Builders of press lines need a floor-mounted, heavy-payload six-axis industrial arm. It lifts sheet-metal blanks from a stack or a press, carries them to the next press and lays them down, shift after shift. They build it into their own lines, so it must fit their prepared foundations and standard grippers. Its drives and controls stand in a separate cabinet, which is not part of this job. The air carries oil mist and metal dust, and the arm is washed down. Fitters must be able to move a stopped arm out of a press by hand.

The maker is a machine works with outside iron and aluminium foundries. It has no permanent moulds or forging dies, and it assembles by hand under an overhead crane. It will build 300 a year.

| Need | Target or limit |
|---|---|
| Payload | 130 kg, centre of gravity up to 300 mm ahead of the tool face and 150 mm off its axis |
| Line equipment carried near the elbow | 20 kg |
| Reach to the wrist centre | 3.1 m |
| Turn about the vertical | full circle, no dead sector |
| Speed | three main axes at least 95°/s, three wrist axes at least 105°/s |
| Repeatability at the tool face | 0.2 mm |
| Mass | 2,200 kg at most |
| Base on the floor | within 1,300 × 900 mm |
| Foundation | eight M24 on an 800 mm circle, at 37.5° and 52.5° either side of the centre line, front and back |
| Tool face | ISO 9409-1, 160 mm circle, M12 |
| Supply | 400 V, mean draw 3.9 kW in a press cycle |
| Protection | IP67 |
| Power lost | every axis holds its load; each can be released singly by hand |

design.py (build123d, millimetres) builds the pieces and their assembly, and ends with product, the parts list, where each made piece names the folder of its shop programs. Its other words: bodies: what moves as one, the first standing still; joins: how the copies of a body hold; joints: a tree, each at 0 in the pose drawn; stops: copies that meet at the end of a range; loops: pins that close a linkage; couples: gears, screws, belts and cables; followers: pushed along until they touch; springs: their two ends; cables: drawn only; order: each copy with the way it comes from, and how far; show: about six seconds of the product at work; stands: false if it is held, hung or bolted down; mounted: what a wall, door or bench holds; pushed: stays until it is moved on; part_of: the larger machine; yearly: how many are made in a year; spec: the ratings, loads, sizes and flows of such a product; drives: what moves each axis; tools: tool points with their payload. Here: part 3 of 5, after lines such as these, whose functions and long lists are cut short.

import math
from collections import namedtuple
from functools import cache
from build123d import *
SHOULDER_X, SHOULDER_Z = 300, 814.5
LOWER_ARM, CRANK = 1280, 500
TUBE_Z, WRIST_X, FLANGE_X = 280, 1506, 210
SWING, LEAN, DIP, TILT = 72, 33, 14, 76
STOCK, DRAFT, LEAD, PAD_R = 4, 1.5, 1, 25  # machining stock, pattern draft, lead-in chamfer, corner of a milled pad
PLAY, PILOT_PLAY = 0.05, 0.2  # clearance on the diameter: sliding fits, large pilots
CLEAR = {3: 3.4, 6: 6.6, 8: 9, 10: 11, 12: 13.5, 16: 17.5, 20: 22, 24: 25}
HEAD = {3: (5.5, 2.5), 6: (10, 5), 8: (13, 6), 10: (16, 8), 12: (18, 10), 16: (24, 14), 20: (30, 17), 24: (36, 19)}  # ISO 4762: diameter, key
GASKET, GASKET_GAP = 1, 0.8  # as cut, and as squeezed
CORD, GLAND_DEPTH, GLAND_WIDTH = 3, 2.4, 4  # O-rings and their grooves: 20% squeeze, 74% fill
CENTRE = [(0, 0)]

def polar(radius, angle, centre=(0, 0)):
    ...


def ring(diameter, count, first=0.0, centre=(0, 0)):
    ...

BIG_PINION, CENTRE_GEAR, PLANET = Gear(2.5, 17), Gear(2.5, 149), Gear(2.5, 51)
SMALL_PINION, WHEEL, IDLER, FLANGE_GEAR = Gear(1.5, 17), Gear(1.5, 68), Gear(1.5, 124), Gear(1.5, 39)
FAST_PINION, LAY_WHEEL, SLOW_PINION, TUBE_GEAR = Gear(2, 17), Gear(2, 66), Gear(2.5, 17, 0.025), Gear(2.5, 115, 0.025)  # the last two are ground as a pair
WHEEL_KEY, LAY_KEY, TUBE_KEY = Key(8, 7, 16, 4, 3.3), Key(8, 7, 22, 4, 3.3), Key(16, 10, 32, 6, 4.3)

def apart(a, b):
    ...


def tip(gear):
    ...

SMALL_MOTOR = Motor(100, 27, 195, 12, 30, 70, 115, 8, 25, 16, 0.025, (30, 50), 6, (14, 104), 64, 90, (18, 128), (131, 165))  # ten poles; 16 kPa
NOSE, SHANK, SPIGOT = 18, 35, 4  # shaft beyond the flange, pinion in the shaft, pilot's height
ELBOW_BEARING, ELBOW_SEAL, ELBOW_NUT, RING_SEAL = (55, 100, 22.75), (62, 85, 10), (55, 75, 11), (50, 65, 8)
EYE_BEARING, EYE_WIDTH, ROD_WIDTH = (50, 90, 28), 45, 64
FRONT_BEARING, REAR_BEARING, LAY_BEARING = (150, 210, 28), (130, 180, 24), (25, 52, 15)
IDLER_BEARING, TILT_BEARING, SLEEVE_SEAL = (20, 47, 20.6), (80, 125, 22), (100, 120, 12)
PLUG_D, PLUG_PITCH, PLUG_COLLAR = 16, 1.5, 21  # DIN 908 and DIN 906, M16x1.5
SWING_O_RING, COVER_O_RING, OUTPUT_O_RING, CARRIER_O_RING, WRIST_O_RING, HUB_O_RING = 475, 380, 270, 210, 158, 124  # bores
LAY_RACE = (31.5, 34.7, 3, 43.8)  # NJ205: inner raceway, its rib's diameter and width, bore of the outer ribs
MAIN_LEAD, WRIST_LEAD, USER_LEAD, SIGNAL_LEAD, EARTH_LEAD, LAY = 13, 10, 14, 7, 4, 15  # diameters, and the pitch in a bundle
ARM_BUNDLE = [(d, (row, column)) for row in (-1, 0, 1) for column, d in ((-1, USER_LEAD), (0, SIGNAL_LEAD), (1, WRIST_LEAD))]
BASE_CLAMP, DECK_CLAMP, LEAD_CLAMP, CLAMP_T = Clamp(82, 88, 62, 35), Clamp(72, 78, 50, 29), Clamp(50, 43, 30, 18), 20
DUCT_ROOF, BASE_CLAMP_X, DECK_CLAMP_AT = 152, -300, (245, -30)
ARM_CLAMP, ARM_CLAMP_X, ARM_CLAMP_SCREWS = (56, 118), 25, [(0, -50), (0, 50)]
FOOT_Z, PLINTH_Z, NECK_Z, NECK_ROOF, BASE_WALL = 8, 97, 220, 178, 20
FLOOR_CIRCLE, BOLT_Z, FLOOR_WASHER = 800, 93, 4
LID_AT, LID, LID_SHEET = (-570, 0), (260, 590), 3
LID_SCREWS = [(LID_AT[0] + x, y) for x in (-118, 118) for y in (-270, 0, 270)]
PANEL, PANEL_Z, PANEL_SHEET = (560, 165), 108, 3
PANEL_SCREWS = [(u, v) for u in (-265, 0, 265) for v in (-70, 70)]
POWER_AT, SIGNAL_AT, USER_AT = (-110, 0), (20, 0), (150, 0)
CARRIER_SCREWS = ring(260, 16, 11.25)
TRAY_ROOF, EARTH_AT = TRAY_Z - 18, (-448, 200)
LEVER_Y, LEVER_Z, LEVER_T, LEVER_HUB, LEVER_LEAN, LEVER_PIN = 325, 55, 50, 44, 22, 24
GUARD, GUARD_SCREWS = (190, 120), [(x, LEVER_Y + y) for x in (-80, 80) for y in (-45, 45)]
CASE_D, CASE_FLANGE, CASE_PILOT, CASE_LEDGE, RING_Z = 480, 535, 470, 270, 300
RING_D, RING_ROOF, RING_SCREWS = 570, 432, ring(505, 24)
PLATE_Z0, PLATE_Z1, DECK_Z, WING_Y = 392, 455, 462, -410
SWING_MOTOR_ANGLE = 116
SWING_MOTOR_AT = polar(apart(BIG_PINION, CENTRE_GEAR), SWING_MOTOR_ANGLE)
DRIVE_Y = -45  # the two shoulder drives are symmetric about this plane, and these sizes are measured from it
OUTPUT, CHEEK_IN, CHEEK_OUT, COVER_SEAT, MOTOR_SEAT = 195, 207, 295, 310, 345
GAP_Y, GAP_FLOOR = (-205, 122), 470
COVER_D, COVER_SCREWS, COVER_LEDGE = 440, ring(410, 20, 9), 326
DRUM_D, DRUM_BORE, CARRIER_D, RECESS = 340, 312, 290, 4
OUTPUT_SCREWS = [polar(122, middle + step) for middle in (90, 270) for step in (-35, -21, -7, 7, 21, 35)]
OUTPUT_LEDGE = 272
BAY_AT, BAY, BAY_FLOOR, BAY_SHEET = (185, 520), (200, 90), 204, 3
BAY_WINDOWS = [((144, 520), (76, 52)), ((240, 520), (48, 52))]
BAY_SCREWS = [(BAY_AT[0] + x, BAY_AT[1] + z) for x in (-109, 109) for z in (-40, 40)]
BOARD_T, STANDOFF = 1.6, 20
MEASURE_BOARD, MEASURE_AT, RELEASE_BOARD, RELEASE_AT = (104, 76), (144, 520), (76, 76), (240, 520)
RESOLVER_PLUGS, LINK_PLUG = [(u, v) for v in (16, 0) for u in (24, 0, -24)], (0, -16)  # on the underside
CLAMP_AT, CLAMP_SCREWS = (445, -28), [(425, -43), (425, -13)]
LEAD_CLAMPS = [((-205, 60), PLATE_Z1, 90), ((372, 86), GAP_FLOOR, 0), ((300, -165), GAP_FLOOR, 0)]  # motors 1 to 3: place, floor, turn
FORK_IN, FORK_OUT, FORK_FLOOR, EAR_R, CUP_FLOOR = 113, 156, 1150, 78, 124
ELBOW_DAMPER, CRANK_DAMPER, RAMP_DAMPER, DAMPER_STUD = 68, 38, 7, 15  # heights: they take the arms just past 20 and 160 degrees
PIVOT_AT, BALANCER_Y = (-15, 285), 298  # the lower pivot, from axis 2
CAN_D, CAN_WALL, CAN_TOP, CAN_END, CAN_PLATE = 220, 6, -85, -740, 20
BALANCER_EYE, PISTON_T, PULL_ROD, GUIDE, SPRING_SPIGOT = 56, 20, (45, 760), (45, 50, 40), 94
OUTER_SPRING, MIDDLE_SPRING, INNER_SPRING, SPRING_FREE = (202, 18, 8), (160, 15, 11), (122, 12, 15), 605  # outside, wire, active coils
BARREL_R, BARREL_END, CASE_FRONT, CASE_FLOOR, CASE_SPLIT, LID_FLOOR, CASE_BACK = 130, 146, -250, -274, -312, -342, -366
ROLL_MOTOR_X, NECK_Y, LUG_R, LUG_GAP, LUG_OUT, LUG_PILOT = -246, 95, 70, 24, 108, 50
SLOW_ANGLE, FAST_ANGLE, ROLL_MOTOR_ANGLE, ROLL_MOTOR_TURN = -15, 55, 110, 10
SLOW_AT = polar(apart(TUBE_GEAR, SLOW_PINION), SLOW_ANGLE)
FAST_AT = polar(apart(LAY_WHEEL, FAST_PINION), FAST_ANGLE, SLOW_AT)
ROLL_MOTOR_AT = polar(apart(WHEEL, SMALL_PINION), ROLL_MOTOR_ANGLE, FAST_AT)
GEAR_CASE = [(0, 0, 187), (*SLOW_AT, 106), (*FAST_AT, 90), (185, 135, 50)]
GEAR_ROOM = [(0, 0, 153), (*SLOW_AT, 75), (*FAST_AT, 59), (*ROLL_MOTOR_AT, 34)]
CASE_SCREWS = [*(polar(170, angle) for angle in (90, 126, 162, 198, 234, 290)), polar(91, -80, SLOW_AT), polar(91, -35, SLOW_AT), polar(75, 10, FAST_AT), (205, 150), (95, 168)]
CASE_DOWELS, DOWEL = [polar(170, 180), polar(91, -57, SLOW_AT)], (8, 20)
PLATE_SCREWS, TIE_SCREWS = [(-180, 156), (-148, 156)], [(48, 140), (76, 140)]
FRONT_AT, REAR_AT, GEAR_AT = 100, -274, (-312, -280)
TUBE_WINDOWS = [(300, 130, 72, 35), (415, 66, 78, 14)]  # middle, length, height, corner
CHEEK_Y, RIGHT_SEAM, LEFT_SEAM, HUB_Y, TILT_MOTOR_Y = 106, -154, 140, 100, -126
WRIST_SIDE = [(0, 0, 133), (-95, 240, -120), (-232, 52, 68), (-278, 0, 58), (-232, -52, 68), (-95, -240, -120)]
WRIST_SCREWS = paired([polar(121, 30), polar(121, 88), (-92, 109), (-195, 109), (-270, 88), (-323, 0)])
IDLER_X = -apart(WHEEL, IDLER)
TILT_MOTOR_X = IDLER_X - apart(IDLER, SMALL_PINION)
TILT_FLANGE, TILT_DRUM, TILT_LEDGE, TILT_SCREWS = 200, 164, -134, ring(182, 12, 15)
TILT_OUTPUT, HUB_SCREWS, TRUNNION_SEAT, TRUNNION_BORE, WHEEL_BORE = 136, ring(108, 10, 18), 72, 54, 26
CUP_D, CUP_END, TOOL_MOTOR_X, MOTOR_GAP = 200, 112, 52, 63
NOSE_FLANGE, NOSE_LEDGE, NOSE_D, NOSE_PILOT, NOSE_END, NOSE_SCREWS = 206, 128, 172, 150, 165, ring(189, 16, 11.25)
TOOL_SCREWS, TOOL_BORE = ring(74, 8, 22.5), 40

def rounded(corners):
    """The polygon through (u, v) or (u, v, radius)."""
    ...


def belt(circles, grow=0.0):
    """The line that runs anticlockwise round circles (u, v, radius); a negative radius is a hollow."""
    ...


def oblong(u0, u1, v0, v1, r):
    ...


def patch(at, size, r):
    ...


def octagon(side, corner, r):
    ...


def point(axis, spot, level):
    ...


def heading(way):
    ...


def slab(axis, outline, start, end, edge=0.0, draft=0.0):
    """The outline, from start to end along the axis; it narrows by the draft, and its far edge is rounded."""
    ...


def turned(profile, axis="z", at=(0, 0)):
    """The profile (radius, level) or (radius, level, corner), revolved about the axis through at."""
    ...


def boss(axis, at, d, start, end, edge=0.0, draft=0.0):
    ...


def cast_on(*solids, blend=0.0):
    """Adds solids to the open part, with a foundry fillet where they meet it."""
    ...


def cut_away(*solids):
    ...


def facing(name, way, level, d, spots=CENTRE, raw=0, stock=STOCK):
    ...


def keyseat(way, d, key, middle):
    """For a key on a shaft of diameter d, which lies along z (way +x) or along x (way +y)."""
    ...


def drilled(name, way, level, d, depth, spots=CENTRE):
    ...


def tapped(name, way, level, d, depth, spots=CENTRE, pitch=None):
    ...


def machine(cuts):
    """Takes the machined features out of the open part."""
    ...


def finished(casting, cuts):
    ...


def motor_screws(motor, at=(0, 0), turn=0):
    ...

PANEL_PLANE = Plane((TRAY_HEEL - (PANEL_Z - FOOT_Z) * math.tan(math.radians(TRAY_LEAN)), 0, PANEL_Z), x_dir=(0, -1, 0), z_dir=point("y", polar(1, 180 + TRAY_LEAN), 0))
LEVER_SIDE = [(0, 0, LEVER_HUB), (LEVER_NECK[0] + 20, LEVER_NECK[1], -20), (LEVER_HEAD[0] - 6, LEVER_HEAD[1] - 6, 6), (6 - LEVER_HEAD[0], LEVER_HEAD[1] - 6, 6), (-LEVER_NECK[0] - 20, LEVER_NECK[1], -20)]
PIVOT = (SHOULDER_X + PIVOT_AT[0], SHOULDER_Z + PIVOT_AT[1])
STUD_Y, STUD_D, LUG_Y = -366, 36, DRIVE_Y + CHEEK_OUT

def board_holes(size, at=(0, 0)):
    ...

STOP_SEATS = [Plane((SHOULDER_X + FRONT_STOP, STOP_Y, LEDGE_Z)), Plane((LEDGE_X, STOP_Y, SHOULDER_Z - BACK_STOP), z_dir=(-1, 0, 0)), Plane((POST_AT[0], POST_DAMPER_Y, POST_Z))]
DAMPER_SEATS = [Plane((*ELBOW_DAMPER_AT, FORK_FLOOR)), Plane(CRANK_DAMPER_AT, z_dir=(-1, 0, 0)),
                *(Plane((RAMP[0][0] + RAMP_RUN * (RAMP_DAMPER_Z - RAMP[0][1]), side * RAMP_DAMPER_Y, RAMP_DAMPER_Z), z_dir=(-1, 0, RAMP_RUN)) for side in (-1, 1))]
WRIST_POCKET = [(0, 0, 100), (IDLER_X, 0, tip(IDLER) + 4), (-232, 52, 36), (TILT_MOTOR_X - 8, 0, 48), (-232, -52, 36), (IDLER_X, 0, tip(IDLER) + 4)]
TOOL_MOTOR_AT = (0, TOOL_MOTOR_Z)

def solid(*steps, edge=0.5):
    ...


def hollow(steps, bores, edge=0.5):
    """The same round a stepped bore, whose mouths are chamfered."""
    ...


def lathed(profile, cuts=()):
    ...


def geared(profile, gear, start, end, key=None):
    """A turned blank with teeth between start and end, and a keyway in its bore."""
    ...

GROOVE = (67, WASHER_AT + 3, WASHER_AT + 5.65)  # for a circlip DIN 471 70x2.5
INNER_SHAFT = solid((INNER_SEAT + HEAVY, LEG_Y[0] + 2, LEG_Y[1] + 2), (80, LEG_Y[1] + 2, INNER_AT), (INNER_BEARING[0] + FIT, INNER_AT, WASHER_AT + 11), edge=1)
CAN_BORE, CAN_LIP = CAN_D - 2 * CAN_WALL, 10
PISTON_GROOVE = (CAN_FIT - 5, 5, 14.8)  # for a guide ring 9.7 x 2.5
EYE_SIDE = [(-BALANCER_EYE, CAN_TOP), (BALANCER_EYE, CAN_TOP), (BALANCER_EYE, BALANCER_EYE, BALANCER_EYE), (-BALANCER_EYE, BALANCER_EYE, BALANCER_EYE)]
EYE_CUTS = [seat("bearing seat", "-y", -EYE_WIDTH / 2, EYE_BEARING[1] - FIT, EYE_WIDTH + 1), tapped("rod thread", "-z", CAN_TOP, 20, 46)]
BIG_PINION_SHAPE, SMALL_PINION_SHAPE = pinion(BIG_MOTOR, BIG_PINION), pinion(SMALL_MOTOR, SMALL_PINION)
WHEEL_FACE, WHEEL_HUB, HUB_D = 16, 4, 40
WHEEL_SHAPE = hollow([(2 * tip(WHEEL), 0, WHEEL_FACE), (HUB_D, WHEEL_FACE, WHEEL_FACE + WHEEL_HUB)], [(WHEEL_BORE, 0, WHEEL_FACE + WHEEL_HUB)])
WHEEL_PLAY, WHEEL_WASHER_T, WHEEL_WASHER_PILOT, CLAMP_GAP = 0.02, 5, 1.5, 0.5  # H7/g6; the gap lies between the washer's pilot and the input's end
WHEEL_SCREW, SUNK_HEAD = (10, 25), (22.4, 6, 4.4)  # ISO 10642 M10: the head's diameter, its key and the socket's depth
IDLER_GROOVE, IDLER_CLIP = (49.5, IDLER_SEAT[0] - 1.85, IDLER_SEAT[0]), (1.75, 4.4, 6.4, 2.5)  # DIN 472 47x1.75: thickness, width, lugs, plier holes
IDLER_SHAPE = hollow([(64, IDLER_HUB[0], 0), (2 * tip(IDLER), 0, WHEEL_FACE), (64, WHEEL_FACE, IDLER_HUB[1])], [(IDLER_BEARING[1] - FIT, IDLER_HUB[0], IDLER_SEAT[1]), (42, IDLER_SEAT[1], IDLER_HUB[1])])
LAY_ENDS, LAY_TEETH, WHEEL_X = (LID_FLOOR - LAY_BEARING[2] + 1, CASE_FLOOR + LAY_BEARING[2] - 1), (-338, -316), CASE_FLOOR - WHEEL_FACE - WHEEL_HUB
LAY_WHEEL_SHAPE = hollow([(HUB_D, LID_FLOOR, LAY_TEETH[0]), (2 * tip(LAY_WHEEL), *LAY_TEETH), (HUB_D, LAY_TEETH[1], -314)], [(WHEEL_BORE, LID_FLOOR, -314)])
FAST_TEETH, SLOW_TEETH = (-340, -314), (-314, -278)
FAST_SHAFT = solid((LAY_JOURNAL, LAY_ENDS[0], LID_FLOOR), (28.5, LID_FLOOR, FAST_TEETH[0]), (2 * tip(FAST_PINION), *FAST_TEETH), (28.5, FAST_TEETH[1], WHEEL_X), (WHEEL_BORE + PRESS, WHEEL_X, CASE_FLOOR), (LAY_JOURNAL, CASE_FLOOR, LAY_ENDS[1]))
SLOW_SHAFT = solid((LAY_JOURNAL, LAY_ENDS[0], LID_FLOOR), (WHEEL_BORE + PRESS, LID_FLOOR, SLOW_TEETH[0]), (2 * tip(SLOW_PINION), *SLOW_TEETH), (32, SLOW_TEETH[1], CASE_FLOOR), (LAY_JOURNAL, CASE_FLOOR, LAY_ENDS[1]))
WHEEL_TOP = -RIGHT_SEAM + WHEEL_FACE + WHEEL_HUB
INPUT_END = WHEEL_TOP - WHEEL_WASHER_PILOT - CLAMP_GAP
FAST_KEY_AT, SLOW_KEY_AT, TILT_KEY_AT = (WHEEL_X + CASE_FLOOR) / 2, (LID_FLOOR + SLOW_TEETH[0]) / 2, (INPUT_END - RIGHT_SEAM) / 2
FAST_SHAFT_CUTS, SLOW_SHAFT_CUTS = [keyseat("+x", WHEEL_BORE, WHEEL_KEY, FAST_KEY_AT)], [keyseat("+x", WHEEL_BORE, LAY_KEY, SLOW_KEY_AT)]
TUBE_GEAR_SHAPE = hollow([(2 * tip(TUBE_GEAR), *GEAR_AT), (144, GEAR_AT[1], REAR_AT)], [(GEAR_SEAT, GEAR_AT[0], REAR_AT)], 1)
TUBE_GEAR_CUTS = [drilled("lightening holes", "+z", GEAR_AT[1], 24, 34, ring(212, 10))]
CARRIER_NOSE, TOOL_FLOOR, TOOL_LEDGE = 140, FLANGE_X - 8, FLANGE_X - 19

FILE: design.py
def make_small_pinion():
    return geared(SMALL_PINION_SHAPE, SMALL_PINION, -SMALL_MOTOR.teeth[1], -SMALL_MOTOR.teeth[0])


def make_wheel():
    return geared(WHEEL_SHAPE, WHEEL, 0, WHEEL_FACE, WHEEL_KEY)


def make_idler():
    return grooved(geared(IDLER_SHAPE, IDLER, 0, WHEEL_FACE), collar(IDLER_BEARING[0], *IDLER_GROOVE))


def make_lay_wheel():
    return geared(LAY_WHEEL_SHAPE, LAY_WHEEL, *LAY_TEETH, LAY_KEY)


def make_fast_shaft():
    return finished(geared(FAST_SHAFT, FAST_PINION, *FAST_TEETH), FAST_SHAFT_CUTS)


def make_slow_shaft():
    return finished(geared(SLOW_SHAFT, SLOW_PINION, *SLOW_TEETH), SLOW_SHAFT_CUTS)


def make_tube_gear():
    return finished(geared(TUBE_GEAR_SHAPE, TUBE_GEAR, *GEAR_AT, TUBE_KEY), TUBE_GEAR_CUTS)


def make_inner_shaft():
    with BuildPart() as shaft:
        add(turned(INNER_SHAFT))
        cut_away(collar(GROOVE[0], 90, *GROOVE[1:]))
    return shaft.part


def make_can():
    with BuildPart() as can:
        add(collar(CAN_BORE, CAN_D, CAN_END + CAN_LIP, CAN_TOP - CAN_LIP))
    return can.part


def make_balancer_eye():
    return finished(slab("y", rounded(EYE_SIDE), -EYE_WIDTH / 2, EYE_WIDTH / 2), EYE_CUTS)


def make_spring(spring):
    with BuildPart() as coil:
        add(collar(spring[0] - 2 * spring[1], spring[0], 0, SPRING_FITTED))
    return coil.part


def make_outer_spring():
    return make_spring(OUTER_SPRING)


def make_middle_spring():
    return make_spring(MIDDLE_SPRING)


def make_inner_spring():
    return make_spring(INNER_SPRING)


def collar(bore, outside, start, end):
    return turned([(bore / 2, start), (outside / 2, start), (outside / 2, end), (bore / 2, end)])


# Pieces of plate and sheet: outline, round holes (d, places), windows, thickness. A bracket's flange (outline, holes) rises from a bend along x = 0.
Sheet = namedtuple("Sheet", "outline holes windows thickness cuts flange", defaults=((), None))
BEND_R = 4
BLOCK, BLOCK_SCREWS, SOCKET_SCREWS = (52, 84), [(u, v) for u in (-16, 16) for v in (-52, 52)], [(-22, 0), (22, 0)]
BUTTONS = [(u, v) for v in (14, -8) for u in (-22, 0, 22)]
TOOL_PLATE_X, TOOL_PLATE_Z, TOOL_PLATE_T = -205, 180, 3
TOOL_BLOCK_AT, TOOL_SOCKET_AT = (205, 58), (185, 132)


def moved(spots, at):
    return [(at[0] + u, at[1] + v) for u, v in spots]


def across(spots):
    return [(v, u) for u, v in spots]


TRAY_LID = Sheet(patch(LID_AT, LID, PAD_R - 1), [(CLEAR[6], LID_SCREWS)], [], LID_SHEET)
BASE_CONNECTOR_SCREWS = moved(across(BLOCK_SCREWS), POWER_AT) + moved(across(BLOCK_SCREWS), USER_AT) + moved(SOCKET_SCREWS, SIGNAL_AT)
TOOL_CONNECTOR_SCREWS = moved(across(BLOCK_SCREWS), TOOL_BLOCK_AT) + moved(SOCKET_SCREWS, TOOL_SOCKET_AT)
CONNECTOR_PANEL = Sheet(patch((0, 0), PANEL, 8), [(CLEAR[6], PANEL_SCREWS + BASE_CONNECTOR_SCREWS), (22, [SIGNAL_AT])], [patch(at, (BLOCK[1] - 10, BLOCK[0] - 10), 4) for at in (POWER_AT, USER_AT)], PANEL_SHEET)
LEVER_GUARD = Sheet(patch((0, LEVER_Y), GUARD, 8), [(CLEAR[6], GUARD_SCREWS)], [patch((0, LEVER_Y), (148, LEVER_T + 4), 3)], 3)
STOP_LEVER = Sheet(belt(LEVER_SIDE), [], [], LEVER_T, [drilled("pivot", "+z", LEVER_T, LEVER_PIN + 0.25, LEVER_T + 2)])
BOARD_COVER = Sheet(patch(BAY_AT, (BAY[0] + 38, BAY[1] + 26), 22), [(CLEAR[6], BAY_SCREWS), (12, [(RELEASE_AT[0] - u, RELEASE_AT[1] + v) for u, v in BUTTONS])], [], BAY_SHEET)
TOOL_PLATE = Sheet([(0, 0), (283, 0, 5), (283, 155, 5), (118, 155, 5), (118, 48, 10), (0, 48)], [(CLEAR[6], TOOL_CONNECTOR_SCREWS)], [], TOOL_PLATE_T, [],
                   ([(0, 7), (0, 75, 5), (48, 75, 5), (48, 7)], [(CLEAR[6], [(TOOL_PLATE_Z - z, x - TOOL_PLATE_X) for x, z in PLATE_SCREWS])]))
TIE_X, TIE_Z = 118, TIE_SCREWS[0][1]
# The harness is tied to the holes of these two; the cable ties are left off
CABLE_BRACKET = Sheet([(0, -13), (80, -13, 5), (80, 13, 5), (0, 13)], [(CLEAR[6], [(TIE_X - x, 0) for x, _ in TIE_SCREWS])], [], 3, [],
                  ([(-13, 7), (-13, 24, 6), (-48, 62, 6), (-48, 88, 4), (-18, 88, 4), (-18, 72, 6), (13, 36, 6), (13, 7)], [(CLEAR[6], [(-33, 78)])]))
CABLE_CLAMP = Sheet([(0, -28), (36, -28, 5), (36, 28, 5), (0, 28)], [(CLEAR[6], [(CLAMP_AT[0] - x, CLAMP_AT[1] - y) for x, y in CLAMP_SCREWS])], [], 3, [],
                    ([(-28, 7), (-28, 44, 4), (28, 44, 4), (28, 7)], [(CLEAR[6], [(-14, 28), (14, 28)])]))

# Rubber. A grommet stands 1.5 over its cast window, and its holes are a tenth under their cables.
REAR_GASKET = Sheet(belt(GEAR_CASE, -1), [(CLEAR[8], CASE_SCREWS + CASE_DOWELS)], [belt(GEAR_ROOM, 1)], GASKET)
WRIST_GASKET = Sheet(belt(WRIST_SIDE, -1), [(CLEAR[8], WRIST_SCREWS)], [belt(WRIST_POCKET)], GASKET)
BOARD_GASKET = Sheet(BOARD_COVER.outline, [(CLEAR[6], BAY_SCREWS)], [patch(BAY_AT, BAY, 12)], GASKET)
GROMMET_T, GROMMET_Y = 8, 184
MEASURE_GROMMET, RELEASE_GROMMET = (Sheet(patch((0, 0), [side + 3 for side in size], 13.5), [(0.9 * d, spots) for d, spots in holes], [], GROMMET_T)
                                    for (_, size), holes in zip(BAY_WINDOWS, ([(SIGNAL_LEAD, RESOLVER_PLUGS), (WRIST_LEAD, [LINK_PLUG])], [(WRIST_LEAD, CENTRE)])))


def plate(sheet):
    t = sheet.thickness
    with BuildPart() as piece:
        add(slab("z", rounded(sheet.outline) if sheet.flange else sheet.outline, 0, t))
        if sheet.flange:
            outline, holes = sheet.flange
            bend = collar(2 * BEND_R, 2 * (BEND_R + t), outline[0][0], outline[-1][0]).moved(Pos(0, 0, t + BEND_R) * Rot(-90, 0, 0))
            cast_on(bend & slab("y", rounded([(-20, 0), (0, 0), (0, t + BEND_R), (-20, t + BEND_R)]), -200, 200), slab("x", rounded(outline), -BEND_R - t, -BEND_R))
            cut_away(*(boss("x", at, d, -20, 0) for d, spots in holes for at in spots))
        if sheet.holes:
            cut_away(*(boss("z", at, d, -1, t + 1) for d, spots in sheet.holes for at in spots), *(slab("z", window, -1, t + 1) for window in sheet.windows))
        machine(sheet.cuts)
    return piece.part


def circuit_board(size):
    with BuildPart() as board:
        Box(*size, BOARD_T, align=(Align.CENTER, Align.CENTER, Align.MIN))
        with Locations(*board_holes(size)):
            Hole(1.6)
    return board.part


def make_measurement_board():
    return circuit_board(MEASURE_BOARD)


def make_brake_release_board():
    return circuit_board(RELEASE_BOARD)


def make_tray_lid():
    return plate(TRAY_LID)


def make_connector_panel():
    return plate(CONNECTOR_PANEL)


def make_lever_guard():
    return plate(LEVER_GUARD)


def make_stop_lever():
    return plate(STOP_LEVER)


def make_board_cover():
    return plate(BOARD_COVER)


def make_tool_plate():
    return plate(TOOL_PLATE)


def make_rear_gasket():
    return plate(REAR_GASKET)


def make_wrist_gasket():
    return plate(WRIST_GASKET)


def make_board_gasket():
    return plate(BOARD_GASKET)


def make_measure_grommet():
    return plate(MEASURE_GROMMET)


def make_release_grommet():
    return plate(RELEASE_GROMMET)


def make_cable_bracket():
    return plate(CABLE_BRACKET)


def make_cable_clamp():
    return plate(CABLE_CLAMP)


# Bought parts, to their catalogue sizes

@cache
def make_screw(m, length):
    head, key = HEAD[m]
    with BuildPart() as screw:
        add(turned([(0, -length), (m / 2 - 0.6, -length), (m / 2, -length + 0.6), (m / 2, 0), (head / 2, 0), (head / 2, 0.9 * m), (head / 2 - 0.1 * m, m), (0, m)]))
        with BuildSketch(Plane.XY.offset(m)):
            RegularPolygon(key / 2, 6, major_radius=False)
        extrude(amount=-0.55 * m, mode=Mode.SUBTRACT)
    return screw.part


def make_wheel_screw():
    (m, length), (head, key, socket) = WHEEL_SCREW, SUNK_HEAD
    with BuildPart() as screw:
        add(turned([(0, -length), (m / 2 - 1, -length), (m / 2, 1 - length), (m / 2, (m - head) / 2), (head / 2, 0), (0, 0)]))
        with BuildSketch():
            RegularPolygon(key / 2, 6, major_radius=False)
        extrude(amount=-socket, mode=Mode.SUBTRACT)
    return screw.part


def make_oil_plug():
    with BuildPart() as plug:
        add(turned(solid((PLUG_D, -12, 0), (PLUG_COLLAR, 0, 3))))
        with BuildSketch(Plane.XY.offset(3)):
            RegularPolygon(4, 6, major_radius=False)
        extrude(amount=-7.5, mode=Mode.SUBTRACT)
    return plug.part


def make_taper_plug():
    with BuildPart() as plug:
        add(turned([(0, -10), (6.9, -10), (7.75, -9.1), (8, -0.9), (7.1, 0), (0, 0)]))
        with BuildSketch():
            RegularPolygon(4, 6, major_radius=False)
        extrude(amount=-5, mode=Mode.SUBTRACT)
    return plug.part


def make_nut():
    """ISO 7040 M6, with its nylon insert."""
    with BuildPart() as nut:
        with BuildSketch():
            RegularPolygon(5, 6, major_radius=False)
        extrude(amount=7)
        add(turned([(3, 0), (5, 0), (5.8, 0.62), (5.8, 4.58), (5, 5.2), (4.7, 5.2), (4, 7), (3, 7)]), mode=Mode.INTERSECT)
    return nut.part


def make_dowel():
    return lathed(solid((DOWEL[0], 0, DOWEL[1]), edge=0.8))

def make_bearing(size):
    """Outer ring, and inner ring with its rolling elements."""
    (r, big), width = (d / 2 for d in size[:2]), size[2]
    h = big - r
    outer = [(big - 0.28 * h, 0), (big - 1, 0), (big, 1), (big, width - 1), (big - 1, width), (big - 0.28 * h, width), (big - 0.28 * h, 0.75 * width), (big - 0.18 * h, 0.6 * width), (big - 0.18 * h, 0.4 * width), (big - 0.28 * h, 0.25 * width)]
    row = [(r + 0.28 * h, 0.2 * width), (big - 0.36 * h, 0.2 * width), (big - 0.18 * h - 0.02, 0.42 * width), (big - 0.18 * h - 0.02, 0.58 * width), (big - 0.36 * h, 0.8 * width), (r + 0.28 * h, 0.8 * width)]
    return lathed(outer), lathed([(r, 1), (r + 1, 0), (r + 0.28 * h, 0), *row, (r + 0.28 * h, width), (r + 1, width), (r, width - 1)])


def make_lay_bearing():
    """Outer ring with its rollers, and the inner ring, which slides out on the side of its one rib."""
    (bore, outside, width), (race, rib, rib_width, rib_bore) = LAY_BEARING, LAY_RACE
    return (lathed(hollow([(outside, 0, width)], [(rib_bore, 0, rib_width), (race + 0.02, rib_width, width - rib_width), (rib_bore, width - rib_width, width)], 1)),
            lathed(hollow([(rib, 0, rib_width - 0.02), (race, rib_width - 0.02, width)], [(bore, 0, width)], 1)))


TAPER_ROLLER_BEARING_BORE = ELBOW_BEARING[0]
TAPER_ROLLER_BEARING_OD = 100  # outside diameter
TAPER_ROLLER_BEARING_T = 22.75  # width in all, back to back
TAPER_ROLLER_BEARING_B = 21  # width of the inner ring
TAPER_ROLLER_BEARING_CW = 18  # width of the outer ring
TAPER_ROLLER_BEARING_RI = 2  # inner ring: corner radius at the back, smallest
TAPER_ROLLER_BEARING_RO = 1.5  # outer ring: corner radius at the back, smallest
TAPER_ROLLER_BEARING_ROLLER = 10.6  # roller diameter, middle
TAPER_ROLLER_BEARING_N = 20  # rollers
TAPER_ROLLER_BEARING_ANGLE = 14.931  # outer raceway from the axis
TAPER_ROLLER_BEARING_LEAN = 13.149  # roller axis from the shaft's axis
TAPER_ROLLER_BEARING_APEX = -154.252  # height where the cones meet
TAPER_ROLLER_BEARING_S = 170.338  # from there to the roller's middle


def make_taper_roller_bearing_outer_ring():
    slope = math.tan(math.radians(TAPER_ROLLER_BEARING_ANGLE))
    with BuildPart() as ring:
        Cylinder(TAPER_ROLLER_BEARING_OD / 2, TAPER_ROLLER_BEARING_CW, align=(Align.CENTER, Align.CENTER, Align.MIN))
        fillet(ring.edges().filter_by(GeomType.CIRCLE).sort_by(Axis.Z)[0], TAPER_ROLLER_BEARING_RO)
        Cone(0.04 - TAPER_ROLLER_BEARING_APEX * slope, 0.04 + (TAPER_ROLLER_BEARING_CW - TAPER_ROLLER_BEARING_APEX) * slope, TAPER_ROLLER_BEARING_CW, align=(Align.CENTER, Align.CENTER, Align.MIN), mode=Mode.SUBTRACT)
    return ring.part


def make_taper_roller_bearing_inner_ring():
    half = math.radians(TAPER_ROLLER_BEARING_ANGLE - TAPER_ROLLER_BEARING_LEAN)  # the roller's own taper
    slope = math.tan(math.radians(TAPER_ROLLER_BEARING_LEAN) - half)
    long = 0.68 * TAPER_ROLLER_BEARING_B
    low, high = TAPER_ROLLER_BEARING_T - 0.87 * TAPER_ROLLER_BEARING_B, TAPER_ROLLER_BEARING_T - 0.19 * TAPER_ROLLER_BEARING_B  # the raceway lies between two ribs
    r_low, r_high = (low - TAPER_ROLLER_BEARING_APEX) * slope + 0.05, (high - TAPER_ROLLER_BEARING_APEX) * slope + 0.05
    cage = (TAPER_ROLLER_BEARING_BORE + TAPER_ROLLER_BEARING_OD) / 4 + 0.2 * TAPER_ROLLER_BEARING_ROLLER
    flare = 0.41 * TAPER_ROLLER_BEARING_B * math.tan(math.radians(TAPER_ROLLER_BEARING_LEAN))
    with BuildPart() as ring:
        with Locations((0, 0, (low + high) / 2)):
            Cone(cage - flare, cage + flare, 0.82 * TAPER_ROLLER_BEARING_B)
            Cone(cage - flare - 0.12 * TAPER_ROLLER_BEARING_ROLLER, cage + flare - 0.12 * TAPER_ROLLER_BEARING_ROLLER, 0.82 * TAPER_ROLLER_BEARING_B, mode=Mode.SUBTRACT)
        with Locations(*[Rot(0, 0, 360 * k / TAPER_ROLLER_BEARING_N) * Pos(0, 0, TAPER_ROLLER_BEARING_APEX) * Rot(0, TAPER_ROLLER_BEARING_LEAN, 0) * Pos(0, 0, TAPER_ROLLER_BEARING_S) for k in range(TAPER_ROLLER_BEARING_N)]):
            Cone((TAPER_ROLLER_BEARING_S - long / 2) * math.tan(half), (TAPER_ROLLER_BEARING_S + long / 2) * math.tan(half), long)
        with BuildSketch(Plane.XZ):
            Polygon((TAPER_ROLLER_BEARING_BORE / 2, TAPER_ROLLER_BEARING_T - TAPER_ROLLER_BEARING_B), (r_low + 0.12 * TAPER_ROLLER_BEARING_ROLLER, TAPER_ROLLER_BEARING_T - TAPER_ROLLER_BEARING_B), (r_low + 0.12 * TAPER_ROLLER_BEARING_ROLLER, low), (r_low, low), (r_high, high),
                    (r_high + 0.35 * TAPER_ROLLER_BEARING_ROLLER, high), (r_high + 0.35 * TAPER_ROLLER_BEARING_ROLLER, TAPER_ROLLER_BEARING_T), (TAPER_ROLLER_BEARING_BORE / 2, TAPER_ROLLER_BEARING_T), align=None)
        revolve(axis=Axis.Z)
        fillet(ring.edges().filter_by(GeomType.CIRCLE).group_by(Axis.Z)[-1].sort_by(SortBy.RADIUS)[0], TAPER_ROLLER_BEARING_RI)
    return ring.part


def make_seal(size):
    """Its lip is drawn free, 0.8 under the shaft's diameter."""
    r, h, w = size[0] / 2, (size[1] - size[0]) / 2, size[2]
    return lathed([(r + 0.25 * h, 0), (r + h - 0.7, 0), (r + h, 0.7), (r + h, w), (r + 0.75 * h, w), (r + 0.75 * h, 0.3 * w), (r + 0.4 * h, 0.3 * w), (r + 0.45 * h, 0.9 * w), (r + 0.2 * h, 0.9 * w), (r - 0.4, 0.8 * w), (r, 0.65 * w), (r + 0.2 * h, 0.3 * w)])


def make_end_cap(d):
    return lathed([(0, 0), (d / 2 - 0.7, 0), (d / 2, 0.7), (d / 2, 10), (d / 2 - 3, 10), (d / 2 - 3, 3), (0, 3)])


def make_lock_nut(size):
    with BuildPart() as nut:
        add(turned([(size[0] / 2, 0), (size[1] / 2 - 4, 0), (size[1] / 2, 3), (size[1] / 2, size[2]), (size[0] / 2, size[2])]))
        with PolarLocations(size[1] / 2, 4):
            Box(6, 8, 3 * size[2], mode=Mode.SUBTRACT)
    return nut.part


EXTERNAL_CIRCLIP_T = 2.5  # ring thickness
EXTERNAL_CIRCLIP_LUG = 8.1  # height of the lugs, across the ring
EXTERNAL_CIRCLIP_B = 6.6  # ring's width opposite the gap
EXTERNAL_CIRCLIP_HOLE = 3  # plier holes
EXTERNAL_CIRCLIP_WIDE = 6  # width of a lug, along the ring
EXTERNAL_CIRCLIP_GROOVE = 67  # groove diameter
EXTERNAL_CIRCLIP_GAP = 7.7  # gap between the lugs, fitted


def make_external_circlip_ring():
    inner = EXTERNAL_CIRCLIP_GROOVE / 2  # it sits on the groove's floor
    across = EXTERNAL_CIRCLIP_GAP / 2 + EXTERNAL_CIRCLIP_WIDE / 2  # from the middle to a plier hole
    with BuildPart() as ring:
        with BuildSketch() as flat:
            with Locations((0, 0.2 * EXTERNAL_CIRCLIP_B)):
                Circle(inner + 0.8 * EXTERNAL_CIRCLIP_B)  # off centre: the ring thins towards its lugs
            with Locations((-across, -0.6 * inner), (across, -0.6 * inner)):
                Rectangle(EXTERNAL_CIRCLIP_WIDE, inner + EXTERNAL_CIRCLIP_LUG, align=(Align.CENTER, Align.MAX))
            Circle(inner + EXTERNAL_CIRCLIP_LUG, mode=Mode.INTERSECT)
            Circle(inner, mode=Mode.SUBTRACT)
            Rectangle(EXTERNAL_CIRCLIP_GAP, inner + 2 * EXTERNAL_CIRCLIP_LUG, align=(Align.CENTER, Align.MAX), mode=Mode.SUBTRACT)
            fillet(flat.vertices(), 0.15 * EXTERNAL_CIRCLIP_B)
            down = math.sqrt((inner + EXTERNAL_CIRCLIP_LUG - EXTERNAL_CIRCLIP_HOLE) ** 2 - across**2)
            with Locations((-across, -down), (across, -down)):
                Circle(EXTERNAL_CIRCLIP_HOLE / 2, mode=Mode.SUBTRACT)  # for the pliers
        extrude(amount=EXTERNAL_CIRCLIP_T)
    return ring.part


def make_bore_circlip():
    r, (thickness, width, lug, hole) = IDLER_GROOVE[0] / 2, IDLER_CLIP
    lugs = [polar(r - lug + hole, angle) for angle in (-17, 17)]
    with BuildPart() as clip:
        with BuildSketch():
            Circle(r)
            with Locations((0.2 * width, 0)):
                Circle(r - 0.8 * width, mode=Mode.SUBTRACT)
            Rectangle(r, 10, align=(Align.MIN, Align.CENTER), mode=Mode.SUBTRACT)
            with Locations(*lugs):
                Circle(hole)
                Circle(hole / 2, mode=Mode.SUBTRACT)
        extrude(amount=thickness)
    return clip.part


def make_o_ring(bore):
    with BuildPart() as o_ring:
        Torus((bore + CORD) / 2, CORD / 2)
    return o_ring.part


def o_ring_groove(bore, face, side):
    """In a unit's mounting face, whose metal lies to that side."""
    return collar(bore + CORD - GLAND_WIDTH, bore + CORD + GLAND_WIDTH, *sorted((face, face + side * GLAND_DEPTH)))


def grooved(part, *grooves):
    with BuildPart() as piece:
        add(part)
        cut_away(*grooves)
    return piece.part


def motor_o_ring(motor):
    return motor.pilot + 9


def make_motor(motor):
    """Housing, stator, brake, resolver, end cap and rotor of a servo motor. The cable leaves on -x."""
    side, length, shaft = motor.side, motor.length, motor.shaft
    bore, gap, neck = motor.stator, motor.gap, length - motor.cap
    winding, brake = motor.winding, motor.brake
    with BuildPart() as housing:
        add(slab("z", octagon(side, 11, 3), 0, motor.flange))
        cast_on(slab("z", octagon(side - 4, motor.corner, 6), motor.flange, neck), turned(solid((motor.pilot - PLAY, -SPIGOT, 0))))
        if motor.fins:
            cast_on(*(slab("z", oblong(30, side / 2 + 8, -33, 33, 4), z, z + 3) for first in motor.fins for z in range(first, first + 54, 9)))
        cut_away(boss("z", (0, 0), bore, motor.flange, length), boss("z", (0, 0), shaft + PLAY, -10, 40), o_ring_groove(motor_o_ring(motor), 0, 1))
        cut_away(*(boss("z", at, CLEAR[motor.screw], -1, motor.flange + 1) for at in motor_screws(motor)))
    with BuildPart() as cap:
        add(slab("z", octagon(side, motor.corner + 2, 7), neck, length, 5))
        cast_on(boss("x", (0, neck + 0.3 * motor.cap + 4), 0.2 * side, -side / 2 + 5, -side / 2 - (5 if motor.fins else 9), 1))
        if not motor.fins:
            cast_on(boss("x", (0, neck + 0.3 * motor.cap + 4), 26, -side / 2, -side / 2 - 26, 3))
        cut_away(boss("z", (0, 0), bore - 4, neck - 1, length - 6))
    drum = solid((shaft, -NOSE, winding[0] + 4), (gap - 1.5, winding[0] + 4, winding[1] - 4), (shaft, winding[1] - 4, neck + 14))
    rotor = lathed(drum, [facing("socket", "-z", SHANK - NOSE, motor.socket, stock=SHANK), tapped("pinion screw", "-z", SHANK - NOSE, motor.axial, 24)])
    return (housing.part, lathed(hollow([(bore, *winding)], [(gap, *winding)], 3)), lathed(hollow([(bore, *brake)], [(shaft + PLAY, *brake)], 2)),
            lathed(hollow([(shaft + 32, brake[1], neck + 14)], [(shaft + 1, brake[1], neck + 14)])), cap.part, rotor)


def gland(motor):
    """Where the cable meets a motor."""
    return -motor.side / 2 - (5 if motor.fins else 26), 0, motor.length - 0.7 * motor.cap + 4


SWING_TEETH, SHOULDER_TEETH, FLANGE_TEETH, CARRIER_TOP = (408, 428), (293, 311), (84, 100), 290
PLANETS = ring(2 * apart(BIG_PINION, PLANET), 2)


def make_swing_reducer():
    """Case, carrier and centre gear of the hollow cycloidal reducer."""
    case = hollow([(CASE_D, NECK_Z + 2, CASE_LEDGE), (CASE_FLANGE, CASE_LEDGE, RING_Z), (CASE_PILOT - PILOT_PLAY, RING_Z, RING_Z + 20), (452, RING_Z + 20, 370)], [(390 + PLAY, NECK_Z + 2, 270), (350, 270, 325), (390 + PLAY, 325, 370)], 2)
    carrier = hollow([(180 - PLAY, NECK_Z - RECESS, NECK_Z), (390, NECK_Z, 270 - PLAY), (349, 270 - PLAY, 325 + PLAY), (390, 325 + PLAY, 372)], [(140, NECK_Z - RECESS, 300 - PLAY), (151, 300 - PLAY, 310 + PLAY), (140, 310 + PLAY, 372)], 1)
    gear = hollow([(150, 300, 310), (140 - PLAY, 310, 373), (170, 373, SWING_TEETH[0]), (2 * tip(CENTRE_GEAR), *SWING_TEETH)], [(106, 300, SWING_TEETH[1])])
    return (grooved(lathed(case, [drilled("", "+z", RING_Z, CLEAR[12], 31, RING_SCREWS)]), o_ring_groove(SWING_O_RING, RING_Z, -1)),
            grooved(lathed(carrier, [tapped("", "-z", NECK_Z, 16, 34, CARRIER_SCREWS)]), o_ring_groove(CARRIER_O_RING, NECK_Z, 1)), geared(gear, CENTRE_GEAR, *SWING_TEETH))


def bolted(ledge, top, m, spots):
    return [facing("", "+z", ledge, HEAD[m][0] + 1.5, spots, stock=top - ledge), drilled("", "+z", ledge, CLEAR[m], 100, spots)]


def make_shoulder_reducer():
    """Case, carrier and one of the two spur gears on its eccentric shaft."""
    nose = OUTPUT - RECESS
    case = hollow([(DRUM_D - PILOT_PLAY, CHEEK_IN, CHEEK_OUT), (COVER_D - 1, CHEEK_OUT, COVER_SEAT), (DRUM_BORE + 16 - PILOT_PLAY, COVER_SEAT, COVER_SEAT + RECESS)],
                  [(CARRIER_D + 0.02, CHEEK_IN, 228), (280, 228, 264), (CARRIER_D + 0.02, 264, CARRIER_TOP - 2), (DRUM_BORE, CARRIER_TOP - 2, COVER_SEAT + RECESS)], 1)
    carrier = solid((CARRIER_D - PLAY, nose, 228 - PLAY), (279, 228 - PLAY, 264 + PLAY), (CARRIER_D - PLAY, 264 + PLAY, CARRIER_TOP), edge=1)
    pockets = [facing("", "+z", 230, 40 + PLAY, PLANETS, stock=60), facing("", "+z", 270, 54, stock=20)]
    planet = solid((40, 230 + PLAY, SHOULDER_TEETH[0]), (2 * tip(PLANET), *SHOULDER_TEETH), (48, SHOULDER_TEETH[1], SHOULDER_TEETH[1] + 3))
    return (grooved(lathed(case, [drilled("", "+z", COVER_SEAT, CLEAR[12], 16, COVER_SCREWS)]), o_ring_groove(COVER_O_RING, COVER_SEAT, -1)),
            grooved(lathed(carrier, pockets + bolted(OUTPUT_LEDGE, CARRIER_TOP, 16, OUTPUT_SCREWS)), *(o_ring_groove(bore, nose, 1) for bore in (OUTPUT_O_RING, CARRIER_O_RING))), geared(planet, PLANET, *SHOULDER_TEETH))


TILT_SCREW_LEDGE, HUB_LEDGE, TILT_TOP, DRUM_GROOVE = 144, 139, -RIGHT_SEAM - 1, 126
INPUT_THREAD = (WHEEL_SCREW[0], 22)  # DIN 332 D in the input's end, for the wheel's screw


def make_tilt_reducer():
    """Case, carrier and input shaft; z runs outward from the wrist centre."""
    nose = HUB_Y - RECESS
    case = hollow([(TILT_DRUM - PLAY, CHEEK_Y - 1, -TILT_LEDGE), (TILT_FLANGE, -TILT_LEDGE, TILT_TOP)], [(TILT_OUTPUT + 0.02, CHEEK_Y - 1, 116), (128, 116, 134), (TILT_OUTPUT + 0.02, 134, TILT_TOP)])
    carrier = solid((TILT_OUTPUT - PLAY, nose, 116 - PLAY), (127, 116 - PLAY, 134 + PLAY), (TILT_OUTPUT - PLAY, 134 + PLAY, TILT_TOP - 2))
    return (grooved(lathed(case, bolted(TILT_SCREW_LEDGE, TILT_TOP, 8, TILT_SCREWS)), collar(TILT_DRUM - 2 * GLAND_DEPTH, TILT_DRUM, DRUM_GROOVE - GLAND_WIDTH / 2, DRUM_GROOVE + GLAND_WIDTH / 2)),
            grooved(lathed(carrier, [facing("", "+z", 106, 40 + PLAY, stock=50), facing("", "+z", 106, 49, stock=9), *bolted(HUB_LEDGE, TILT_TOP, 10, HUB_SCREWS)]), o_ring_groove(HUB_O_RING, nose, 1)),
            lathed(solid((48, 106 + PLAY, 116 - PLAY), (40, 116 - PLAY, -RIGHT_SEAM), (WHEEL_BORE - WHEEL_PLAY, -RIGHT_SEAM, INPUT_END)), [keyseat("+x", WHEEL_BORE, WHEEL_KEY, TILT_KEY_AT), tapped("", "+z", INPUT_END, *INPUT_THREAD)]))


def make_flange_reducer():
    """Case, carrier and input gear; z runs along axis 6."""
    case = hollow([(NOSE_PILOT - PLAY, CUP_END - 6, CUP_END), (NOSE_FLANGE, CUP_END, NOSE_LEDGE), (NOSE_D, NOSE_LEDGE, NOSE_END - 2)], [(CARRIER_NOSE + 0.02, CUP_END - 6, 124), (128, 124, 146), (CARRIER_NOSE + 0.02, 146, NOSE_END - 2)], 1)
    carrier = solid((CARRIER_NOSE - PLAY, CUP_END - 4, 124 - PLAY), (127, 124 - PLAY, 146 + PLAY), (CARRIER_NOSE - PLAY, 146 + PLAY, NOSE_END + RECESS))
    gear = solid((2 * tip(FLANGE_GEAR), *FLANGE_TEETH), (30, FLANGE_TEETH[1], 140 + PLAY), (38, 140 + PLAY, 150 - PLAY))
    return (grooved(lathed(case, [drilled("", "+z", NOSE_LEDGE, CLEAR[8], 17, NOSE_SCREWS)]), o_ring_groove(WRIST_O_RING, CUP_END, 1)),
            lathed(carrier, [facing("", "-z", 150, 30 + PLAY, stock=50), facing("", "-z", 150, 39, stock=9), tapped("", "+z", NOSE_END + RECESS, 10, 22, TOOL_SCREWS)]), geared(gear, FLANGE_GEAR, *FLANGE_TEETH))


HOOD, SOCKET = 100, 46


def make_connector(hood):
    """Heavy-duty rectangular connector: the panel housing, or the same with its hood and gland."""
    with BuildPart() as connector:
        add(slab("z", patch((0, 0), (BLOCK[1] + 36, BLOCK[0]), 5), 0, 4))
        cast_on(slab("z", patch((0, 0), BLOCK[::-1], 8), 4, 72 if hood else 30, 3))
        if hood:
            cast_on(boss("z", (0, 0), 50, 72, HOOD, 4))
        else:
            cut_away(slab("z", patch((0, 0), (BLOCK[1] - 10, BLOCK[0] - 10), 4), 14, 31))
        cut_away(*(boss("z", at, CLEAR[6], -1, 5) for at in across(BLOCK_SCREWS)))
    return connector.part


def make_socket():
    with BuildPart() as socket:
        add(slab("z", patch((0, 0), (58, 30), 6), 0, 4))
        cast_on(turned(solid((27, 4, 26), (21, 26, SOCKET), edge=1.5)))
        cut_away(*(boss("z", at, CLEAR[6], -1, 5) for at in SOCKET_SCREWS))
    return socket.part


def make_standoff():
    with BuildPart() as standoff:
        with BuildSketch():
            RegularPolygon(2.75, 6, major_radius=False)
        extrude(amount=STANDOFF)
        cast_on(boss("z", (0, 0), 3, 0, -6))
        cut_away(boss("z", (0, 0), 3, STANDOFF - 7, STANDOFF))
    return standoff.part


def make_key(key):
    """It lies along z, on x = 0."""
    seat = keyseat("+x", 0, key, 0)
    return slab("x", belt([(*spot, key.width / 2) for spot in seat.spots]), 0, key.height)


def make_button_boot():
    """Its web gives 3; the plunger stands 1.2 above the switch, more than the cast floor under the board strays."""
    t = BAY_SHEET
    return lathed([(0, -19), (2.5, -19), (2.5, t + 4), (4.8, t + 1.2), (4.8, -1.5), (6.6, -1.5), (6.6, 0), (6, 0), (6, t), (8, t), (8, t + 1.5), (5.6, t + 1.5), (3.5, t + 4.1), (3.5, t + 6, 1), (0, t + 6)])


def make_window_plug():
    _, length, height, corner = TUBE_WINDOWS[1]
    with BuildPart() as plug:
        add(slab("z", patch((0, 0), (length, height), corner), -10, 0, 2))
        cut_away(slab("z", patch((0, 0), (length - 8, height - 8), corner - 4), -11, -3))
    return plug.part


def make_damper(height):
    return lathed([(0, -DAMPER_STUD), (4, -DAMPER_STUD), (4, 0), (20, 0), (19, height, 4), (0, height)])


def make_stack_clamp(clamp, holes):
    """It stands on z = 0, and the cables (d, (x, z from the middle)) run along y. Its layers and inserts are drawn as one block"""
    half = clamp.width / 2
    with BuildPart() as block:
        add(slab("y", rounded([(-half, 0, 6), (half, 0, 6), (half, clamp.height, 1), (-half, clamp.height, 1)]), -CLAMP_T / 2, CLAMP_T / 2))
        cut_away(*(boss("y", (x, clamp.middle + z), d, -CLAMP_T, CLAMP_T) for d, (x, z) in holes), *(boss("z", at, CLEAR[6], -1, clamp.height + 1) for at in ring(2 * clamp.screws, 2)))
    return block.part


def make_entry_frame():
    """The cables run along z. Its halves and inserts are drawn as one block"""
    with BuildPart() as block:
        add(slab("z", patch((0, 0), ARM_CLAMP, 26), 0, CLAMP_T))
        cut_away(*(boss("z", (LAY * row, LAY * column), d, -1, CLAMP_T + 1) for d, (row, column) in ARM_BUNDLE), *(boss("z", at, CLEAR[6], -1, CLAMP_T + 1) for at in ARM_CLAMP_SCREWS))
    return block.part


LUG_T, LUG_BARREL, WAVE_WASHER = 1, (5.6, 12, 18.4), 0.5


def make_earth_lug():
    d, start, end = LUG_BARREL
    with BuildPart() as lug:
        with BuildSketch():
            Circle(6)
            Rectangle(start + 1, 4.8, align=(Align.MIN, Align.CENTER))
            Circle(3.2, mode=Mode.SUBTRACT)
        extrude(amount=LUG_T)
        cast_on(boss("x", (0, d / 2 + 0.1), d, start, end))
        cut_away(boss("x", (0, d / 2 + 0.1), d - 2 * LUG_T, start - 1, end + 1))
    return lug.part


def make_wave_washer():
    return lathed([(3.2, 0), (6, 0), (6, WAVE_WASHER), (3.2, WAVE_WASHER)])


def make_guide_ring():
    d, start, _ = PISTON_GROOVE
    with BuildPart() as guide:
        add(collar(d, d + 5, start + 0.05, start + 9.75))
        with Locations((d / 2, 0, start)):
            Box(20, 4, 30, mode=Mode.SUBTRACT)
    return guide.part


def make_floor_washer():
    return lathed(hollow([(44, 0, FLOOR_WASHER)], [(25, 0, FLOOR_WASHER)]))


def make_guide_bush():
    return lathed(hollow([(GUIDE[1], 0, GUIDE[2])], [(GUIDE[0] + PLAY, 0, GUIDE[2])]))


# Where the links stand
TURRET = Rot(0, 0, -90)
FLOOR = TURRET * Rot(0, 0, -SWING)
ARM = TURRET * Pos(SHOULDER_X, 0, SHOULDER_Z) * Rot(0, LEAN, 0)
CRANK_AT = TURRET * Pos(SHOULDER_X, 0, SHOULDER_Z) * Rot(0, DIP, 0)
ROD = CRANK_AT * Pos(-CRANK, 0, 0) * Rot(0, LEAN - DIP, 0)
UPPER = ARM * Pos(0, 0, LOWER_ARM) * Rot(0, DIP - LEAN, 0)
TUBE = UPPER * Pos(0, 0, TUBE_Z)
WRIST = TUBE * Pos(WRIST_X, 0, 0)
HAND = WRIST * Rot(0, TILT, 0)
PULL = (LOWER_ARM * math.sin(math.radians(LEAN)) - PIVOT_AT[0], LOWER_ARM * math.cos(math.radians(LEAN)) - PIVOT_AT[1])
BALANCER_LENGTH = math.hypot(*PULL)
CAN = TURRET * Pos(PIVOT[0] + PULL[0], BALANCER_Y, PIVOT[1] + PULL[1]) * Rot(0, math.degrees(math.atan2(*PULL)), 0)
LOWER_EYE = CAN * Pos(0, 0, -BALANCER_LENGTH) * Rot(0, 180, 0)
PULL_ROD_Z = -BALANCER_LENGTH - CAN_TOP
SPRING_FITTED = round(PULL_ROD_Z + PULL_ROD[1] - CAN_END - CAN_PLATE, 2)

ALONG_X, LEFTWARD, RIGHTWARD = Location(Plane.YZ), Rot(-90, 0, 0), Rot(90, 0, 0)  # turn a piece's z that way
FLIP = Rot(180, 0, 0)


def on(link, way, level, spots=CENTRE):
    return [link * Location(Plane(point(way, spot, level), z_dir=heading(way))) for spot in spots]


def meshed(phase, driver, follower, toward):
    """The angle of a follower's tooth, for a driver with a tooth at phase; toward is the way from the driver to it."""
    return toward + 180 + (180 + (toward - phase) * driver.teeth) / follower.teeth


def spun(place, angle):
    return place * Rot(0, 0, angle)


def side_of(link, side):
    """A shoulder drive's place on a link: z runs outward, to the left for side 1."""
    return link * Pos(0, DRIVE_Y, 0) * Rot(0, 0, 90 + 90 * side) * RIGHTWARD


DRIVES = [side_of(TURRET * Pos(SHOULDER_X, 0, SHOULDER_Z), side) for side in (1, -1)]
OUTPUTS = [side_of(ARM, 1), side_of(CRANK_AT, -1)]
GEARS, TILT_DRIVE, TOOL_DRIVE = TUBE * ALONG_X, WRIST * RIGHTWARD, HAND * ALONG_X
BIG_MOTORS = [TURRET * Pos(*SWING_MOTOR_AT, DECK_Z), *(spun(drive * Pos(0, 0, MOTOR_SEAT), 90) for drive in DRIVES)]
SMALL_MOTORS = [spun(GEARS * Pos(*ROLL_MOTOR_AT, ROLL_MOTOR_X), 90 + ROLL_MOTOR_TURN), TILT_DRIVE * Pos(TILT_MOTOR_X, 0, -TILT_MOTOR_Y) * FLIP, spun(TOOL_DRIVE * Pos(*TOOL_MOTOR_AT, TOOL_MOTOR_X) * FLIP, -90)]
SLOW_PHASE = meshed(0, TUBE_GEAR, SLOW_PINION, SLOW_ANGLE)
FAST_PHASE = meshed(SLOW_PHASE, LAY_WHEEL, FAST_PINION, FAST_ANGLE)
SLOW_PLACE, FAST_PLACE = spun(GEARS * Pos(*SLOW_AT), SLOW_PHASE), spun(GEARS * Pos(*FAST_AT), FAST_PHASE)
IDLER_PHASE = meshed(0, WHEEL, IDLER, 180)
BIG_PINIONS = [spun(BIG_MOTORS[0], meshed(0, CENTRE_GEAR, BIG_PINION, SWING_MOTOR_ANGLE)), *(output * Pos(0, 0, MOTOR_SEAT) for output in OUTPUTS)]
SMALL_PINIONS = [spun(GEARS * Pos(*ROLL_MOTOR_AT, ROLL_MOTOR_X), meshed(FAST_PHASE, WHEEL, SMALL_PINION, ROLL_MOTOR_ANGLE)),
                 spun(TILT_DRIVE * Pos(TILT_MOTOR_X, 0, -TILT_MOTOR_Y), meshed(IDLER_PHASE, IDLER, SMALL_PINION, 180)) * FLIP,
                 spun(TOOL_DRIVE * Pos(*TOOL_MOTOR_AT, TOOL_MOTOR_X), meshed(0, FLANGE_GEAR, SMALL_PINION, 90)) * FLIP]
PLANET_PLACES = [spun(output * Pos(*at), meshed(0, BIG_PINION, PLANET, 180 * k)) for output in OUTPUTS for k, at in enumerate(PLANETS)]
IDLER_PLACE = TILT_DRIVE * Pos(IDLER_X, 0, WHEEL_TOP)
EARS = [UPPER * LEFTWARD, UPPER * RIGHTWARD]
EYES = [ROD * LEFTWARD, ROD * Pos(0, 0, LOWER_ARM) * LEFTWARD, CAN * LEFTWARD, LOWER_EYE * LEFTWARD]
LAY_SEATS = [GEARS * Pos(*at, x) * turn for x, turn in ((CASE_FLOOR, Pos()), (LID_FLOOR, FLIP)) for at in (SLOW_AT, FAST_AT)]
RIGHT_COVER, LEFT_COVER = WRIST * Pos(0, RIGHT_SEAM - GASKET_GAP, 0) * RIGHTWARD, WRIST * Pos(0, LEFT_SEAM, 0) * LEFTWARD
PANEL_PLACE = FLOOR * PANEL_PLANE.location
TOOL_PLATE_PLACE = UPPER * Plane((TOOL_PLATE_X, -NECK_Y - BEND_R - TOOL_PLATE_T, TOOL_PLATE_Z), x_dir=(0, -1, 0), z_dir=(1, 0, 0)).location
BOARDS = [TURRET * Plane(point("y", at, BAY_FLOOR + STANDOFF), x_dir=(-1, 0, 0), z_dir=(0, 1, 0)).location for at in (MEASURE_AT, RELEASE_AT)]
BOARD_SPOTS = [board * Pos(*at) for board, size in zip(BOARDS, (MEASURE_BOARD, RELEASE_BOARD)) for at in board_holes(size)]
BOARD_COVER_Y, GASKET_BACK = LUG_Y + GASKET_GAP, (GASKET + GASKET_GAP) / 2  # a gasket is drawn as cut, in the middle of its gap
EARTH = FLOOR * Plane((*EARTH_AT, TRAY_ROOF), x_dir=(0, -1, 0), z_dir=(0, 0, -1)).location
BASE_CLAMP_PLACE = FLOOR * Plane((BASE_CLAMP_X, 0, DUCT_ROOF), x_dir=(0, 1, 0), z_dir=(0, 0, -1)).location
DECK_CLAMP_PLACE, ENTRY_FRAME = spun(TURRET * Pos(*DECK_CLAMP_AT, GAP_FLOOR), 90), ARM * Pos(ARM_CLAMP_X, 0, FORK_FLOOR)
LEAD_CLAMP_PLACES = [spun(TURRET * Pos(*at, floor), turn) for at, floor, turn in LEAD_CLAMPS]
DAMPER_PLACES, PIVOT_PLACE = [ARM * plane.location for plane in DAMPER_SEATS], ARM * Pos(0, 0, LOWER_ARM) * LEFTWARD
STOP_PLACES = [TURRET * plane.location for plane in STOP_SEATS]
SUNK = GLAND_DEPTH / 2  # an O-ring's middle, under the face
